**Kick-off: small air cylinder for machine builders**

Our machine-building customers need a compact single-acting air cylinder, driven out by air and returned by a spring. They build it into assembly machines to eject, press, stop or clamp small parts, often several side by side. We plan 5,000 a year. Other strokes and a double-acting version with position sensing will follow, and should share tooling.

**Performance**
- Stroke 10 mm. Push 9 N, or lift 0.9 kg, at 6 bar.
- Supply 2.5 to 8 bar. It must complete its stroke unloaded at 2.5 bar.
- 500 mm/s with up to 45 g of tooling, 115 mm/s with 0.9 kg. Customers throttle both directions.
- The spring returns 45 g of tooling in any position.
- The machine guides any load across the rod. The rod may turn.
- 5 million strokes without maintenance. Customers replace the whole unit.

**Room and surroundings**
- At most 32 mm long retracted, 15 mm wide, 20 mm high and 20 g.
- -10 to 60 °C. Filtered, unlubricated air, ISO 8573-1 class 7:4:4.

**Interfaces**
- Rod axis 10 mm above the underside.
- Two M3 screws with ISO 4762 heads, 3 mm above the underside. Lengthwise they are 7 mm apart, with heads no higher than the front face. Crosswise they lie 6 and 21.5 mm behind the front face.
- Tools screw into an M2.5 female thread, full to 5 mm deep, while a 3.5 mm spanner holds the rod.
- M3 air fittings in the top, needing thread full to 3 mm deep.
- A lengthwise slot in the top for our round switch: mouth 3.05 mm, depth 3.6 mm. This version has no sensing.

**Cost:** €11 to make, assembled and tested.

## Design

## What the stops and the spring must take

The steady loads are small. The blows at the ends of the stroke set the design:

- 45 g of tooling plus 2.5 g of moving parts at 500 mm/s: ½ × 0.0475 × 0.5² = 0.006 J.
- 0.9 kg at 115 mm/s: ½ × 0.9025 × 0.115² = 0.006 J.

Both ratings give the same blow, so each stop is designed for 0.006 J. At 6 bar the air could put in far more: 17 N × 10 mm = 0.17 J. The customer's throttle is therefore part of the rating.

The spring must return the tooling from any position. Tooling and rod weigh 0.47 N, so I aim for about 2 N retracted. Whatever the spring gives when extended is lost from the push.

## Choosing the layout

| Question | Chosen | Alternative | Why the alternative loses |
|---|---|---|---|
| Bore | 6 mm: 28.3 mm² × 0.6 MPa = 17 N | 5 mm: 11.8 N | With 3.8 N of spring it leaves 8 N, short of 9 N |
| | | 8 mm: 30 N | Fits the room, but uses 1.8 times the air for force nobody asked for |
| Spring | Compression, round the rod | Tension, behind the piston | Needs hooks and its own length; round the rod, 10 of the spring's 16.8 mm are room the stroke needs anyway |
| Front end | Wall in one with the body | Separate front cover | A second joint to seat and secure, and it would take the front blow |
| Rear closure | Pressed cover, body rim swaged over | Circlip | Its 8.4 mm groove leaves 0.3 mm of wall to the switch slot; a taller body would cure that, but the ring and groove still cost money |

The unit is replaced whole, so the closure never has to open. That and the €11 aim decide for swaging.

## Fitting slot, ports and screws round the bore

A thread that is full to 3 mm deep needs a 4.5 mm deep hole. On the centreline of a 17.5 mm high body, that hole would reach the top of the bore. The ports therefore stand 3 mm to the right of the middle and the slot 2.6 mm to the left.

A 0.6 mm passage leads from each port's flat floor into the bore and limits the flow. The rear port takes the supply. The front one vents the spring's room and must stay open.

The screw heads sink into 5.8 mm recesses, 3 mm deep. A rib 1.2 mm wide at its waist remains between them.

## Filling 26 mm of length

From the front face: wall 0.8, bush 2, fitted spring 16.8, piston 3.1, stop boss 0.3, cover 2.85, rim 0.15 mm. The rod stands out 3 mm, which is the length of its spanner flats, so they never reach the wiper.

**Spring.** The wire is 0.42 mm, the outside 5.65 mm, with 10.5 active coils and a free length of 27.5 mm. The rate is Gd⁴/8D³n = 0.18 N/mm, which gives 1.9 N retracted and 3.8 N extended. With closed, ground ends it is solid at 12.5 × 0.42 = 5.25 mm. It has 6.8 mm when extended, so 1.55 mm stays free. The wire works between about 390 and 750 MPa, which is high for long life.

**Guidance.** A bronze bush carries the rod and an acetal ring carries the piston. Their play is about 0.04 and 0.05 mm. Extended, they are only 8.7 mm apart with 14.7 mm of overhang. Each newton across the tip puts 2.7 N on the bush, or 0.4 MPa. This confirms that side loads belong on the machine's guide.

**Front stop.** A 45° cone on the rod's 4.55 mm collar seats in the bush's countersunk mouth. It pushes the bronze outward, not onto the rod. I estimate the peak force at 1,000 N. Over 3.7 mm² of seat, seen along the axis, that is about 270 MPa, still to be tested. The bush passes it to 5.8 mm² of front wall at about 170 MPa, the least yield strength of 6063-T6, so that bearing face must grow before release.

**Rear stop.** The piston lands on a 3 mm boss. The ring-shaped room round it lets air reach 21 mm² of piston, so 2.5 bar starts the stroke with 5.3 N against 1.9 N of spring.

**Seals.** The nitrile lip seal stops 0.2 mm short of the end of the full bore. Behind it the bore opens to 6.4 mm, so the seal's 6.2 mm lip passes the supply passage untouched during assembly. The cover's O-ring, 6.75 mm across, passes a 7 mm seat and is squeezed only where the bore narrows.

## Materials and processes at 5,000 a year

| Piece | Material | Process | What it asks of the shape |
|---|---|---|---|
| Body | Aluminium 6063-T6 | Extruded, sawn, machined, anodised | Slot and outline constant over the length |
| Piston rod | Stainless steel 303 | Turned in one with the piston, ground, passivated | Rod and stop cone ground in one plunge |
| Guide bush | Phosphor bronze | Turned, reamed | Bore 0.02 mm over size, as pressing closes it |
| Guide ring | Acetal | Turned, reamed | Plain section, slides on from the rear |
| Return spring | Stainless steel 304 | Coiled, ground, preset | Flat ends |
| Rear cover | Aluminium 6061-T6 | Turned | Chamfer for the swaged rim |
| Piston seal | Nitrile rubber | Bought, 6 × 3.6 × 1.3 | Low rear flange, seal stretched over it |
| Rod wiper | Polyurethane | Bought, 4 × 4.9 × 0.65 | Recess closed by the bush |
| Cover O-ring | Nitrile rubber | Bought, 5 × 0.8 | Groove filled to 80% |

Cost decides two of these. The die is shared with the coming versions, which spreads its price. A mould for the guide ring, at an assumed €4,000, would add €0.80 to each of the first year's cylinders, so the ring is turned.

## Everything goes in from the rear

1. Wiper, then bush, pressed against the front wall.
2. Grease, then the spring.
3. Guide ring and seal onto the piston.
4. A 3.5 mm pilot pin through the front screws into the rod and draws the piston in. It holds the piston 3 mm forward, so the cover goes in free of spring load.
5. Cover with its O-ring, pressed onto its cone.
6. Rim swaged over the cover, except for 50° beside the slot, where the wall is thin. Only then does the pin come out, and the cylinder is tested at 2.5 and 8 bar.

There are no cables. The supply hose ends at the customer's M3 fitting. The grease is for life and there is no service.

## Check against the brief

| Target | Verdict |
|---|---|
| 10 mm stroke | Met: 12.775 − 2.775 = 10 mm from cone to seat, between metal stops |
| 9 N or 0.9 kg at 6 bar | To be tested: 17 − 3.8 = 13.2 N at full stroke, which leaves 4.2 N for friction |
| Full stroke at 2.5 bar | To be tested: 7.1 − 3.8 = 3.3 N left for friction |
| 8 bar | To be tested: the cover carries 26 N, the seals need a pressure test |
| 500 and 115 mm/s | To be tested: depends on the stops surviving 0.006 J, the front one once its wall's bearing face has grown |
| Return of 45 g | To be tested: 1.9 − 0.47 = 1.4 N left for friction |
| Load across the rod, turning | Met as asked: outside guide, rod free to turn |
| 5 million strokes | To be tested |
| No maintenance, replaced whole | Greased for life and closed for good; grease life to be tested |
| 32 × 15 × 20 mm | Met: 29 × 13 × 17.5 mm |
| 20 g | Met: 15 g |
| -10 to 60 °C, unlubricated air | To be tested: nitrile, polyurethane and grease chosen for it. Class 4 air may have a 3 °C dew point, so ice could block the passages; the buyer must be asked for drier air in the cold |
| Rod axis, screws, threads, spanner, slot | Met: axis 10 mm up; screws 3 mm up, 7 mm apart or 6 and 21.5 mm back; threads full to 5 and 3 mm; flats 3.5 mm; slot 3.05 × 3.6 mm. Open: heads can be 3 mm high, so the recess depth needs a plus-only tolerance |
| Shared tooling | Met for other strokes, sawn from the same body section; the double-acting version isn't drawn yet |
| €11 | Not costed; served by the swaged cover, the shared die and the turned ring; quotes must be added up |

The weak spots come from my trade-offs and stay open:

- **Spring.** Its fatigue margin is thin and has to be calculated from the wire's data. The 3 mm of unused length is the reserve for more coils.
- **Stops.** They are metal on metal, so running unthrottled overloads the front one even with a bare rod, and the rear one once tooling is fitted. A throttle left open could thus break the front wall or loosen the cover, and the air could throw parts at someone. Each cylinder is therefore to be packed with a leaflet that names this danger, forbids running it unthrottled and has both throttles opened slowly from closed, up to the rated speeds at most: 500 mm/s with up to 45 g of tooling, 115 mm/s with anything heavier, up to 0.9 kg. The leaflet only warns; the stops get no stronger by it. They still need buffers, sized for the unthrottled blow.
- **Cover.** I estimate that rim and press fit hold 1,250 N against a 900 N rear blow. That needs a test too.

design.py (build123d, millimetres) builds the pieces and their assembly, and ends with product, the parts list, where each made piece names the folder of its shop programs. Its other words: bodies: what moves as one, the first standing still; joins: how the copies of a body hold; joints: a tree, each at 0 in the pose drawn; stops: copies that meet at the end of a range; springs: their two ends; order: each copy with the way it comes from, and how far; show: about six seconds of the product at work; stands: false if it is held, hung or bolted down; mounted: what a wall, door or bench holds; set: formed after fitting; yearly: how many are made in a year; spec: the ratings, loads, sizes and flows of such a product; aside: pushed off its place meanwhile; drives: what moves each axis; tools: tool points with their payload.

FILE: design.py
"""Compact single-acting air cylinder: 6 mm bore, 10 mm stroke, spring return, 2.5 to 8 bar."""

from math import atan2, cos, degrees, pi, radians, sin, tan

from build123d import *


BORE = 6
STROKE = 10
DRILL_POINT = 140
TAP_LEAD, TAP_ROOM = 1.5, 1.5  # pitches: the lead of a form E bottoming tap, and the hole under its tip
LEAD_ANGLE, LEAD_L = 30, 0.3  # lead-ins

# Body: an extruded section. y runs from the front face to the rear.
WIDTH, HEIGHT, LENGTH = 13, 17.5, 26
AXIS_Z = 10
FLANK_Z, FLANK_R = 14.8, 10  # above this height the sides lean in
CORNER_R = 0.5
EDGE_R = 0.1  # the rims of the end faces
ANODISE_UM = 12  # closes each of the body's holes by 0.012

SLOT_X, SLOT_DEPTH, SLOT_R, SLOT_FLARE = -2.6, 3.6, 1.8, 7
SLOT_MOUTH, SLOT_LIP = 3.05, 0.75
LIP_R, UNDER_LIP_R = 0.15, 0.2

# Mounting holes for M3 screws, and recesses for their ISO 4762 heads
MOUNT_D, MOUNT_PITCH, MOUNT_Z = 3.3, 7, 3
RECESS_D, RECESS_DEPTH = 5.8, 3
RECESS_SIDE_ANGLE, RECESS_FOOT_ANGLE = 30, 50
FOOT_BLEND_R = 0.5  # where the rounded foot of the rib runs into the recess floors
CROSS_Y, CROSS_PITCH = 6, 15.5

# M3 x 0.5 air ports: the supply at the rear, the vent at the front
PORT_D, PORT_PITCH, PORT_SINK_D = 3, 0.5, 3.3
PORT_X, VENT_Y, SUPPLY_Y = 3, 7, 23
PORT_THREAD = 3  # of full thread, for the whole stud of an M3 fitting
PASSAGE_D = 0.6  # a fixed orifice, which brakes the spring's return
PASSAGE_X, PASSAGE_AHEAD, PASSAGE_Z = 2.2, 0.1, 11.5  # from the port's flat floor into the bore

# Front wall, rod wiper and guide bush
OPENING_D = 4.35
FRONT_WALL = 0.8  # backs the bush against the blow at the end of the stroke
WIPER_D, WIPER_HEEL_L, WIPER_L = 4.9, 0.4, 0.65  # the bush shuts its heel in a recess of the wall
WIPER_HEEL_BORE, WIPER_NECK_D, WIPER_LIP, WIPER_GRIP = 4.1, 4.3, 0.15, 0.04
BUSH_SEAT_D, BUSH_L, BUSH_PRESS = 5.8, 2, 0.02  # 0.03 tight once the seat is anodised
BUSH_CLOSURE = 0.02  # the bore is reamed so much over size, and the press fit closes it to the rod's nominal size
BUSH_NOSE_D, BUSH_NOSE_L = 5.6, 0.5  # clears the end of the seat that the reamer doesn't reach
BUSH_CHAMFER, BUSH_MOUTH_D = 0.05, 4.6

# Piston rod. The end has a female M2.5 x 0.45 thread and flats for a 3.5 spanner.
ROD_NOMINAL, ROD_PLAY = 4, 0.04
ROD_OUT, ROD_CHAMFER = 3, 0.2
FLATS_AF, FLATS_L = 3.5, 3
ROD_THREAD_D, ROD_PITCH, ROD_SINK_D = 2.5, 0.45, 2.8
ROD_THREAD = 5  # of full thread
COLLAR_D = 4.55  # centres the spring; its 45 degree cone lets the coils on, and ends the stroke in the bush's mouth
FLANGE_D, FLANGE_L = 5.8, 0.3  # seats the spring and backs the guide ring; it stands clear of the bore
SEAL_GROOVE_D, SEAL_GROOVE_W = 3.6, 1.5  # the groove of a 6 x 3.6 x 1.3 lip seal
BACK_D, BACK_L = 4.7, 0.5  # the flange that keeps the seal on

# Guide ring: the piston's bearing in the bore, captive between the flange and the seal's heel
RING_BORE, RING_L, RING_SEAT_PLAY, RING_PLAY, RING_CHAMFER = 4.8, 0.8, 0.02, 0.06, 0.1

# Piston lip seal, nitrile rubber. Seal, bore, ring, bush and wiper are greased for life.
SEAL_L, SEAL_HEEL_D, SEAL_LIP, SEAL_CUP, SEAL_GRIP = 1.3, 5.8, 0.3, 0.7, 0.1  # squeezed by a seventh

# Return spring, preset, with ground ends: 0.18 N/mm, 1.9 N retracted and 3.8 N extended, which is 390 to 750 MPa in the wire
SPRING_WIRE, SPRING_D, SPRING_COILS, SPRING_FREE, SPRING_FITTED = 0.42, 5.65, 10.5, 27.5, 16.8

# The bore opens to the rear in two steps, each with a lead-in cone
RELIEF_D = 6.4  # wider than the seal's lip, which so passes the supply passage untouched; it also seats the O-ring
LIP_MARGIN = 0.2  # of full bore behind the seal's lip at rest
COVER_SEAT_D = 7  # wider than the O-ring

# Rear cover: pressed in until it stands on the outer cone, with the body's rim swaged over it
COVER_PRESS, COVER_CHAMFER, COVER_SUNK = 0.02, 0.35, 0.15
COVER_NOSE_D, COVER_NOSE_L, COVER_EDGE = 6, 0.4, 0.1
BOSS_D, BOSS_L = 3, 0.3  # lets the air behind the piston
ORING_BORE, ORING_CORD = 5, 0.8
ORING_GROOVE_D, ORING_GROOVE_W = 5.15, 1  # squeezes it by a fifth
ORING_SEAT_L = 0.9  # of the groove's width lies in the relief, the rest under the cone
SWAGE_D, SWAGE_W, SWAGE_DEPTH = 8.5, 0.6, 0.4  # the punch's groove: upright outside, so that the metal goes inward
SWAGE_GAP = 50  # degrees that the punch leaves out beside the sensor slot


def lead_length(small, large):
    """The length of a lead-in cone between two diameters."""
    return (large - small) / 2 / tan(radians(LEAD_ANGLE))


# Places along the bore
WIPER_Y = FRONT_WALL - WIPER_HEEL_L
SPRING_Y = FRONT_WALL + BUSH_L
COLLAR_Y = SPRING_Y + STROKE - (BUSH_MOUTH_D - COLLAR_D) / 2
PISTON_Y = SPRING_Y + SPRING_FITTED
RING_Y = PISTON_Y + FLANGE_L
SEAL_Y = RING_Y + RING_L
BORE_END_Y = SEAL_Y + SEAL_L + LIP_MARGIN
RELIEF_Y = BORE_END_Y + lead_length(BORE, RELIEF_D)
BACK_Y = SEAL_Y + SEAL_GROOVE_W
BOSS_Y = BACK_Y + BACK_L
COVER_Y = BOSS_Y + BOSS_L
ORING_Y = COVER_Y + COVER_NOSE_L + ORING_GROOVE_W / 2
CONE_Y = COVER_Y + COVER_NOSE_L + ORING_SEAT_L
COVER_SEAT_Y = CONE_Y + lead_length(RELIEF_D, COVER_SEAT_D)
COVER_L = LENGTH - COVER_SUNK - COVER_Y
ROD_D = ROD_NOMINAL - ROD_PLAY
ROD_L = ROD_OUT + BOSS_Y
BUSH_BORE = ROD_NOMINAL + BUSH_CLOSURE
RING_SEAT_D = RING_BORE - RING_SEAT_PLAY
COLLAR_CONE = (COLLAR_D - ROD_D) / 2
LEAD_STEP = LEAD_L * tan(radians(LEAD_ANGLE))
MOUNT_XS = (-MOUNT_PITCH / 2, MOUNT_PITCH / 2)
CROSS_YS = (CROSS_Y, CROSS_Y + CROSS_PITCH)
PORT_YS = (VENT_Y, SUPPLY_Y)

# Depths of the taps' tips and of their core holes
PORT_TAPPED, ROD_TAPPED = PORT_THREAD + TAP_LEAD * PORT_PITCH, ROD_THREAD + TAP_LEAD * ROD_PITCH
PORT_DRILLED, ROD_DRILLED = PORT_TAPPED + TAP_ROOM * PORT_PITCH, ROD_TAPPED + TAP_ROOM * ROD_PITCH


def point_length(d):
    """How far a drill's point reaches past its full diameter."""
    return d / 2 / tan(radians(DRILL_POINT / 2))


def half_section(points, plane=Plane.XZ):
    """The face that a round feature is revolved from: (radius, place along the axis)."""
    with BuildSketch(plane) as section:
        Polygon(*points, align=None)
    return section.sketch


def body_section():
    """The extruded section in x and z, with the sensor slot."""
    half = WIDTH / 2
    top = half - FLANK_R + (FLANK_R**2 - (HEIGHT - FLANK_Z) ** 2) ** 0.5
    flare = radians(SLOT_FLARE)
    centre_z, lip_z = HEIGHT - SLOT_DEPTH + SLOT_R, HEIGHT - SLOT_LIP
    round_x, round_z = SLOT_R * cos(flare), centre_z - SLOT_R * sin(flare)
    wide = round_x + (lip_z - round_z) * tan(flare)
    left, right = (
        [(SLOT_X + side * x, z) for x, z in ((SLOT_MOUTH / 2, HEIGHT), (SLOT_MOUTH / 2, lip_z), (wide, lip_z), (round_x, round_z))]
        for side in (-1, 1)
    )
    with BuildSketch() as section:
        with BuildLine():
            Polyline((-half, FLANK_Z), (-half, 0), (half, 0), (half, FLANK_Z))
            RadiusArc((half, FLANK_Z), (top, HEIGHT), -FLANK_R)
            Polyline((top, HEIGHT), *right)
            ThreePointArc(right[-1], (SLOT_X, HEIGHT - SLOT_DEPTH), left[-1])
            Polyline(*left[::-1], (-top, HEIGHT))
            RadiusArc((-top, HEIGHT), (-half, FLANK_Z), -FLANK_R)
        make_face()
        for corners, radius in (
            ([(-half, 0), (half, 0), (-top, HEIGHT), (top, HEIGHT)], CORNER_R),
            (left[:2] + right[:2], LIP_R),
            ([left[2], right[2]], UNDER_LIP_R),
        ):
            fillet([section.vertices().sort_by_distance((*corner, 0))[0] for corner in corners], radius)
    return section.sketch


def recess_corners():
    """Of the right screw recess: where its round ends above and below, and where it runs out through the side and the underside."""
    radius, x = RECESS_D / 2, MOUNT_PITCH / 2
    side, foot = radians(RECESS_SIDE_ANGLE), radians(RECESS_FOOT_ANGLE)
    upper = Vector(x + radius * sin(side), MOUNT_Z + radius * cos(side))
    lower = Vector(x - radius * sin(foot), MOUNT_Z - radius * cos(foot))
    return upper, lower, Vector(WIDTH / 2, upper.Y - (WIDTH / 2 - upper.X) * tan(side)), Vector(lower.X + lower.Y / tan(foot), 0)


def nose_section(round_foot=True):
    """What stands of the section between the front face and the floor of the screw recesses."""
    upper, lower, side_exit, foot_exit = recess_corners()
    with BuildSketch() as recesses:
        with BuildLine():
            ThreePointArc(upper, ((MOUNT_PITCH - RECESS_D) / 2, MOUNT_Z), lower)
            Polyline(lower, lower + (foot_exit - lower) * 2, (WIDTH, -MOUNT_Z), upper + (side_exit - upper) * 2, upper)
        make_face()
        mirror(about=Plane.YZ)
    with BuildSketch() as section:
        add(body_section())
        add(recesses.sketch, mode=Mode.SUBTRACT)
        tips = [(way * tip.X, tip.Y, 0) for tip in (side_exit, foot_exit)[:1 + round_foot] for way in (-1, 1)]
        fillet([section.vertices().sort_by_distance(tip)[0] for tip in tips], CORNER_R)
    return section.sketch


def foot_blends():
    """The two small webs in which the rib's rounded foot runs out on the recess floors."""
    _, lower, _, tip = recess_corners()
    run = CORNER_R / tan(radians(RECESS_FOOT_ANGLE / 2))
    x, toe, top = tip.X - run, CORNER_R + FOOT_BLEND_R, RECESS_DEPTH - FOOT_BLEND_R
    with BuildPart() as blends:
        with BuildSketch(Plane((x, 0, CORNER_R))):
            with BuildLine():
                Polyline((CORNER_R, top), (0, top), (0, RECESS_DEPTH + 2 * EDGE_R), (toe, RECESS_DEPTH + 2 * EDGE_R), (toe, RECESS_DEPTH))
                RadiusArc((toe, RECESS_DEPTH), (CORNER_R, top), FOOT_BLEND_R)
            make_face()
        revolve(axis=Axis((x, 0, CORNER_R), (0, 1, 0)))
        with BuildSketch(Plane.XZ):
            Polygon((x, 0), tip, tip + (lower - tip).normalized() * run, (x, CORNER_R), align=None)
        extrude(amount=-2 * RECESS_DEPTH, mode=Mode.INTERSECT)
        mirror(about=Plane.YZ)
    return blends.part


def make_body(swaged=True):
    """Origin: the middle of the front face's lower edge. Not swaged, it is the body as it leaves the mill."""
    along_bore = Plane.XY.offset(AXIS_Z)
    bore_axis = Axis((0, 0, AXIS_Z), (0, 1, 0))
    seat, core = COVER_SEAT_D / 2, (PORT_D - PORT_PITCH) / 2
    with BuildPart() as body:
        with BuildSketch(Plane.XZ.offset(-RECESS_DEPTH)):
            add(body_section())
        extrude(amount=RECESS_DEPTH - LENGTH)
        fillet(body.edges().filter_by(Plane.XZ), EDGE_R)
        with BuildSketch(Plane.XZ):
            add(nose_section())
        extrude(amount=-2 * RECESS_DEPTH)
        fillet(body.faces().sort_by(Axis.Y)[0].edges(), EDGE_R)
        add(foot_blends())

        # Mounting holes, lengthwise and crosswise
        with BuildSketch(Plane.XZ):
            with Locations(*[(x, MOUNT_Z) for x in MOUNT_XS]):
                Circle(MOUNT_D / 2)
        extrude(amount=-LENGTH, mode=Mode.SUBTRACT)
        with BuildSketch(Plane.YZ):
            with Locations(*[(y, MOUNT_Z) for y in CROSS_YS]):
                Circle(MOUNT_D / 2)
        extrude(amount=WIDTH, both=True, mode=Mode.SUBTRACT)

        # Rod opening
        revolve(half_section([
            (0, 0), (OPENING_D / 2, 0), (OPENING_D / 2, WIPER_Y), (WIPER_D / 2, WIPER_Y), (WIPER_D / 2, FRONT_WALL),
            (BUSH_SEAT_D / 2, FRONT_WALL), (BUSH_SEAT_D / 2, SPRING_Y), (BORE / 2, SPRING_Y), (BORE / 2, BORE_END_Y),
            (RELIEF_D / 2, RELIEF_Y), (RELIEF_D / 2, CONE_Y),
            (seat, COVER_SEAT_Y), (seat, LENGTH - LEAD_L), (seat + LEAD_STEP, LENGTH), (0, LENGTH),
        ], along_bore), bore_axis, mode=Mode.SUBTRACT)

        # Ports: countersink, thread, core hole and passage
        for y in PORT_YS:
            floor = HEIGHT - PORT_DRILLED
            revolve(half_section([
                (0, HEIGHT), (PORT_SINK_D / 2, HEIGHT), (PORT_D / 2, HEIGHT - (PORT_SINK_D - PORT_D) / 2),
                (PORT_D / 2, HEIGHT - PORT_TAPPED), (core, HEIGHT - PORT_TAPPED), (core, floor), (0, floor),
            ], Plane(origin=(PORT_X, y, 0), x_dir=(1, 0, 0), z_dir=(0, -1, 0))), Axis((PORT_X, y, 0), (0, 0, 1)), mode=Mode.SUBTRACT)
            with BuildSketch(Plane.XY.offset(floor)):
                with Locations((PASSAGE_X, y - PASSAGE_AHEAD)):
                    Circle(PASSAGE_D / 2)
            extrude(amount=PASSAGE_Z - floor, mode=Mode.SUBTRACT)

        # An open ring punch sinks a groove in the rear face and drives as much metal over the cover's chamfer
        if swaged:
            cover_end, lip, punch = COVER_Y + COVER_L, seat - COVER_CHAMFER, SWAGE_D / 2
            slot_angle = degrees(atan2(HEIGHT - SLOT_DEPTH + SLOT_R - AXIS_Z, SLOT_X))
            start = SWAGE_GAP / 2 - slot_angle
            revolve(half_section([
                (seat, cover_end - COVER_CHAMFER), (lip, cover_end), (lip, LENGTH), (punch, LENGTH), (punch, cover_end - COVER_CHAMFER),
            ], along_bore).rotate(bore_axis, start), bore_axis, 360 - SWAGE_GAP)
            revolve(half_section([
                (punch - SWAGE_W, LENGTH), (punch, LENGTH - SWAGE_DEPTH), (punch, LENGTH),
            ], along_bore).rotate(bore_axis, start), bore_axis, 360 - SWAGE_GAP, mode=Mode.SUBTRACT)
    return body.part


def make_piston_rod():
    """Rod and piston in one. Origin: the middle of the rod's end; z runs toward the piston."""
    collar, piston, ring, groove, back = (ROD_OUT + y for y in (COLLAR_Y, PISTON_Y, RING_Y, SEAL_Y, BACK_Y))
    ring_seat, core = RING_SEAT_D / 2, (ROD_THREAD_D - ROD_PITCH) / 2
    with BuildPart() as rod:
        revolve(half_section([
            (0, 0), (ROD_D / 2 - ROD_CHAMFER, 0), (ROD_D / 2, ROD_CHAMFER), (ROD_D / 2, collar - COLLAR_CONE),
            (COLLAR_D / 2, collar), (COLLAR_D / 2, piston),
            (FLANGE_D / 2, piston), (FLANGE_D / 2, ring), (ring_seat, ring), (ring_seat, groove),
            (SEAL_GROOVE_D / 2, groove), (SEAL_GROOVE_D / 2, back),
            (BACK_D / 2, back), (BACK_D / 2, ROD_L - LEAD_L), (BACK_D / 2 - LEAD_STEP, ROD_L), (0, ROD_L),
        ]), Axis.Z)

        # Countersink, thread and core hole
        revolve(half_section([
            (0, 0), (ROD_SINK_D / 2, 0), (ROD_THREAD_D / 2, (ROD_SINK_D - ROD_THREAD_D) / 2),
            (ROD_THREAD_D / 2, ROD_TAPPED), (core, ROD_TAPPED), (core, ROD_DRILLED), (0, ROD_DRILLED + point_length(2 * core)),
        ]), Axis.Z, mode=Mode.SUBTRACT)

        # Spanner flats
        with BuildSketch():
            with GridLocations(FLATS_AF + ROD_NOMINAL, 0, 2, 1):
                Rectangle(ROD_NOMINAL, ROD_NOMINAL)
        extrude(amount=FLATS_L, mode=Mode.SUBTRACT)
    return rod.part


def make_guide_ring():
    """Origin: the middle of the chamfered face, which lies on the piston's flange."""
    inner, outer = RING_BORE / 2, (BORE - RING_PLAY) / 2
    with BuildPart() as ring:
        revolve(half_section([
            (inner + RING_CHAMFER, 0), (outer - RING_CHAMFER, 0), (outer, RING_CHAMFER), (outer, RING_L), (inner, RING_L), (inner, RING_CHAMFER),
        ]), Axis.Z)
    return ring.part


def make_guide_bush():
    """Origin: the middle of the face that lies on the front wall. The rear mouth leads the rod in and is the seat of its collar."""
    inner, outer, mouth = BUSH_BORE / 2, (BUSH_SEAT_D + BUSH_PRESS) / 2, BUSH_MOUTH_D / 2
    with BuildPart() as bush:
        revolve(half_section([
            (inner + BUSH_CHAMFER, 0), (BUSH_NOSE_D / 2, 0), (BUSH_NOSE_D / 2, BUSH_NOSE_L), (outer, BUSH_NOSE_L + LEAD_L), (outer, BUSH_L),
            (mouth, BUSH_L), (inner, BUSH_L - (mouth - inner)), (inner, BUSH_CHAMFER),
        ]), Axis.Z)
    return bush.part


def make_rod_wiper():
    """As moulded. Origin: the middle of its heel's front face; the lip points to -z, out of the cylinder."""
    edge, tip = ROD_D / 2 - WIPER_GRIP, WIPER_HEEL_L - WIPER_L
    with BuildPart() as wiper:
        revolve(half_section([
            (edge, tip), (edge + WIPER_LIP, tip), (WIPER_NECK_D / 2, 0), (WIPER_D / 2, 0), (WIPER_D / 2, WIPER_HEEL_L),
            (WIPER_HEEL_BORE / 2, WIPER_HEEL_L), (WIPER_HEEL_BORE / 2, WIPER_HEEL_L / 2),
        ]), Axis.Z)
    return wiper.part


def make_return_spring():
    """The room that the coils take, at the fitted length."""
    with BuildPart() as spring:
        with BuildSketch():
            Circle(SPRING_D / 2)
            Circle(SPRING_D / 2 - SPRING_WIRE, mode=Mode.SUBTRACT)
        extrude(amount=SPRING_FITTED)
    return spring.part


def make_piston_seal():
    """A U-cup as moulded. Origin: the middle of its heel; the lips point to +z, toward the air."""
    inner, outer = SEAL_GROOVE_D / 2 - SEAL_GRIP, BORE / 2 + SEAL_GRIP
    middle = (inner + outer) / 2
    with BuildPart() as seal:
        revolve(half_section([
            (SEAL_GROOVE_D / 2, 0), (SEAL_HEEL_D / 2, 0), (SEAL_HEEL_D / 2, SEAL_L - SEAL_CUP), (outer, SEAL_L), (outer - SEAL_LIP, SEAL_L),
            (middle + SEAL_LIP / 2, SEAL_L - SEAL_CUP), (middle - SEAL_LIP / 2, SEAL_L - SEAL_CUP),
            (inner + SEAL_LIP, SEAL_L), (inner, SEAL_L), (SEAL_GROOVE_D / 2, SEAL_L - SEAL_CUP),
        ]), Axis.Z)
    return seal.part


def make_rear_cover():
    """Origin: the middle of the nose's front face; the boss points to -z."""
    nose, land = COVER_NOSE_D / 2, (COVER_SEAT_D + COVER_PRESS) / 2
    groove_end, cone = COVER_NOSE_L + ORING_GROOVE_W, CONE_Y - COVER_Y
    with BuildPart() as cover:
        revolve(half_section([
            (0, -BOSS_L), (BOSS_D / 2, -BOSS_L), (BOSS_D / 2, 0), (nose - COVER_EDGE, 0), (nose, COVER_EDGE), (nose, COVER_NOSE_L),
            (ORING_GROOVE_D / 2, COVER_NOSE_L), (ORING_GROOVE_D / 2, groove_end),
            (RELIEF_D / 2 + (groove_end - cone) * tan(radians(LEAD_ANGLE)), groove_end), (land, cone + lead_length(RELIEF_D, 2 * land)),
            (land, COVER_L - COVER_CHAMFER), (land - COVER_CHAMFER, COVER_L), (0, COVER_L),
        ]), Axis.Z)
    return cover.part


def make_cover_o_ring():
    """Stretched onto the floor of its groove."""
    with BuildPart() as ring:
        Torus((ORING_GROOVE_D + ORING_CORD) / 2, ORING_CORD / 2)
    return ring.part


def in_bore(y):
    """Puts a round piece on the bore's axis, its z toward the rear."""
    return Location((0, y, AXIS_Z), (-90, 0, 0))


if __name__ == "__main__":
    assembly = Compound(children=[
        Location((0, 0, 0)) * make_body(),  # Body-1
        in_bore(WIPER_Y) * make_rod_wiper(),  # Rod wiper-1
        in_bore(FRONT_WALL) * make_guide_bush(),  # Guide bush-1
        in_bore(-ROD_OUT) * make_piston_rod(),  # Piston rod-1
        in_bore(RING_Y) * make_guide_ring(),  # Guide ring-1
        in_bore(SEAL_Y) * make_piston_seal(),  # Piston seal-1
        in_bore(SPRING_Y) * make_return_spring(),  # Return spring-1
        in_bore(COVER_Y) * make_rear_cover(),  # Rear cover-1
        in_bore(ORING_Y) * make_cover_o_ring(),  # Cover O-ring-1
    ])

REAR, FRONT = [0, 1, 0], [0, -1, 0]
RATED_BAR, MOST_BAR, WORKING_N = 6, 8, 9
PISTON_AREA = pi / 4 * BORE**2
RATED_N, PEAK_N = (round(PISTON_AREA * bar / 10, 1) for bar in (RATED_BAR, MOST_BAR))  # of the air; the spring takes up to 4 N of it
HELD_OUT = 3  # how far the rod is drawn forward while the cover is pressed in

product = {
    "name": "Compact single-acting air cylinder 6 x 10",
    "yearly": 5000,
    "pieces": {
        "Body": {"folder": "body", "material": "aluminium 6063-T6", "finish": "anodised aluminium", "set": True, "threads": [
            {"male": False, "d": PORT_D, "pitch": PORT_PITCH, "from": [PORT_X, y, HEIGHT], "to": [PORT_X, y, HEIGHT - PORT_TAPPED]} for y in PORT_YS
        ]},
        "Piston rod": {"folder": "piston_rod", "material": "stainless steel 303", "finish": "stainless steel", "threads": [
            {"male": False, "d": ROD_THREAD_D, "pitch": ROD_PITCH, "from": [0, 0, 0], "to": [0, 0, ROD_TAPPED]}
        ]},
        "Guide bush": {"folder": "guide_bush", "material": "phosphor bronze", "finish": "bronze"},
        "Guide ring": {"folder": "guide_ring", "material": "acetal (POM)", "finish": "white plastic"},
        "Return spring": {"folder": "return_spring", "material": "stainless steel 304", "finish": "stainless steel"},
        "Rear cover": {"folder": "rear_cover", "material": "aluminium 6061-T6", "finish": "aluminium"},
        "Piston seal": {"bought": f"pneumatic piston lip seal {BORE} x {SEAL_GROOVE_D} x {SEAL_L}, NBR U-cup, 10 bar", "material": "rubber NBR", "finish": "black rubber", "grams": 0.02},
        "Rod wiper": {"bought": f"miniature rod wiper {ROD_NOMINAL} x {WIPER_D} x {WIPER_L}, polyurethane", "material": "TPU", "finish": "black rubber", "grams": 0.004},
        "Cover O-ring": {"bought": f"ORING {ORING_BORE}x{ORING_CORD}", "material": "rubber NBR", "finish": "black rubber"},
    },
    "bodies": {"body": ["Body-1"], "rod": ["Piston rod-1", "Guide ring-1", "Piston seal-1"]},
    "joins": [["Guide bush-1", "Body-1", "press"], ["Rear cover-1", "Body-1", "press"], ["Body-1", "Rear cover-1", "stake"]],
    # The rod is also free to spin about its axis
    "joints": [{"name": "stroke", "type": "slide", "on": "body", "moves": "rod", "at": [0, 0, AXIS_Z], "axis": FRONT, "range": [0, STROKE]}],
    "stops": [
        {"joint": "stroke", "at": 0, "between": ["Piston rod-1", "Rear cover-1"]},
        {"joint": "stroke", "at": STROKE, "between": ["Piston rod-1", "Guide bush-1"]},
    ],
    "springs": [{"copy": "Return spring-1", "from": ["body", [0, SPRING_Y, AXIS_Z]], "to": ["rod", [0, PISTON_Y, AXIS_Z]]}],
    # No electrics: air at 2.5 to 8 bar comes from a 3/2 valve into the rear port, and the front port vents the spring's room.
    # There is no cushioning. The stops are rated 0.006 J a blow, so a throttle outside sets the speed: 500 mm/s with up to 45 g on the rod, 115 mm/s with the payload.
    "drives": [{"joint": "stroke", "by": ["Body-1", "Piston rod-1"], "rated": RATED_N, "peak": PEAK_N, "speed": 500, "brake": False}],
    # The payload is pushed or lifted along the rod; a load across it needs a guide of its own
    "tools": [{"on": "Piston rod-1", "at": [0, -ROD_OUT, AXIS_Z], "payload_kg": 0.9}],
    "order": [
        {"put": ["Body-1"]},
        {"put": ["Rod wiper-1"], "from": REAR, "travel": LENGTH + 2},
        {"put": ["Guide bush-1"], "from": REAR, "travel": LENGTH + 2},
        {"put": ["Return spring-1"], "from": REAR, "travel": LENGTH},  # stands in the bore at its free length until the piston compresses it
        {"group": "piston", "steps": [
            {"put": ["Piston rod-1"]},
            {"put": ["Guide ring-1"], "from": REAR, "travel": 5},
            {"put": ["Piston seal-1"], "from": REAR, "travel": 5},  # stretched on over a cone
        ]},
        # A 3.5 pilot pin, put through wiper, bush and spring from the front and screwed into the rod's end, draws the piston in
        {"put": ["@piston"], "from": REAR, "travel": LENGTH + 2 * ROD_OUT},
        {"group": "cover", "steps": [
            {"put": ["Rear cover-1"]},
            {"put": ["Cover O-ring-1"], "from": FRONT, "travel": 5},  # stretched on over a cone
        ]},
        # The pin holds the piston forward against the spring until the cover is swaged
        {"put": ["@cover"], "from": REAR, "travel": 6, "aside": {copy: [0, -HELD_OUT, 0] for copy in ("Piston rod-1", "Guide ring-1", "Piston seal-1")}},
    ],
    "show": [
        {"move": {"stroke": STROKE}, "seconds": 0.8},
        {"move": {"stroke": STROKE}, "seconds": 0.7},
        {"move": {"stroke": 0}, "seconds": 1.2},
        {"move": {"stroke": 0}, "seconds": 0.6},
        {"move": {"stroke": STROKE}, "seconds": 0.8},
        {"move": {"stroke": STROKE}, "seconds": 0.7},
        {"move": {"stroke": 0}, "seconds": 1.2},
    ],
    "stands": False,
    "mounted": ["Body-1"],  # by two M3 screws of the user's, lengthwise or crosswise
    "spec": {
        "size": [LENGTH + ROD_OUT, WIDTH, HEIGHT],
        "grams": 15,
        "mates": [["Body-1", "M3"], ["Piston rod-1", "M2.5"]],
        "work": [{"drive": "stroke", "by": "fluid", "out": "stroke", "travel": STROKE, "newtons": WORKING_N, "rated": RATED_N}],
        "loads": [{"in": "Body-1", "bar": MOST_BAR}, {"joint": "stroke", "newtons": PEAK_N}],
        "flows": [
            {"of": "air", "bar": MOST_BAR, "in": [PORT_X, SUPPLY_Y, HEIGHT - 1], "out": [0, BOSS_Y, AXIS_Z - (BORE + BACK_D) / 4], "open": {"stroke": 0}, "bore": 0.5},
            {"of": "air", "bar": 0, "in": [0, VENT_Y, AXIS_Z - (ROD_D + SPRING_D) / 4 + SPRING_WIRE / 2], "out": [PORT_X, VENT_Y, HEIGHT - 1], "open": {"stroke": 0}, "bore": 0.5},
        ],
    },
}
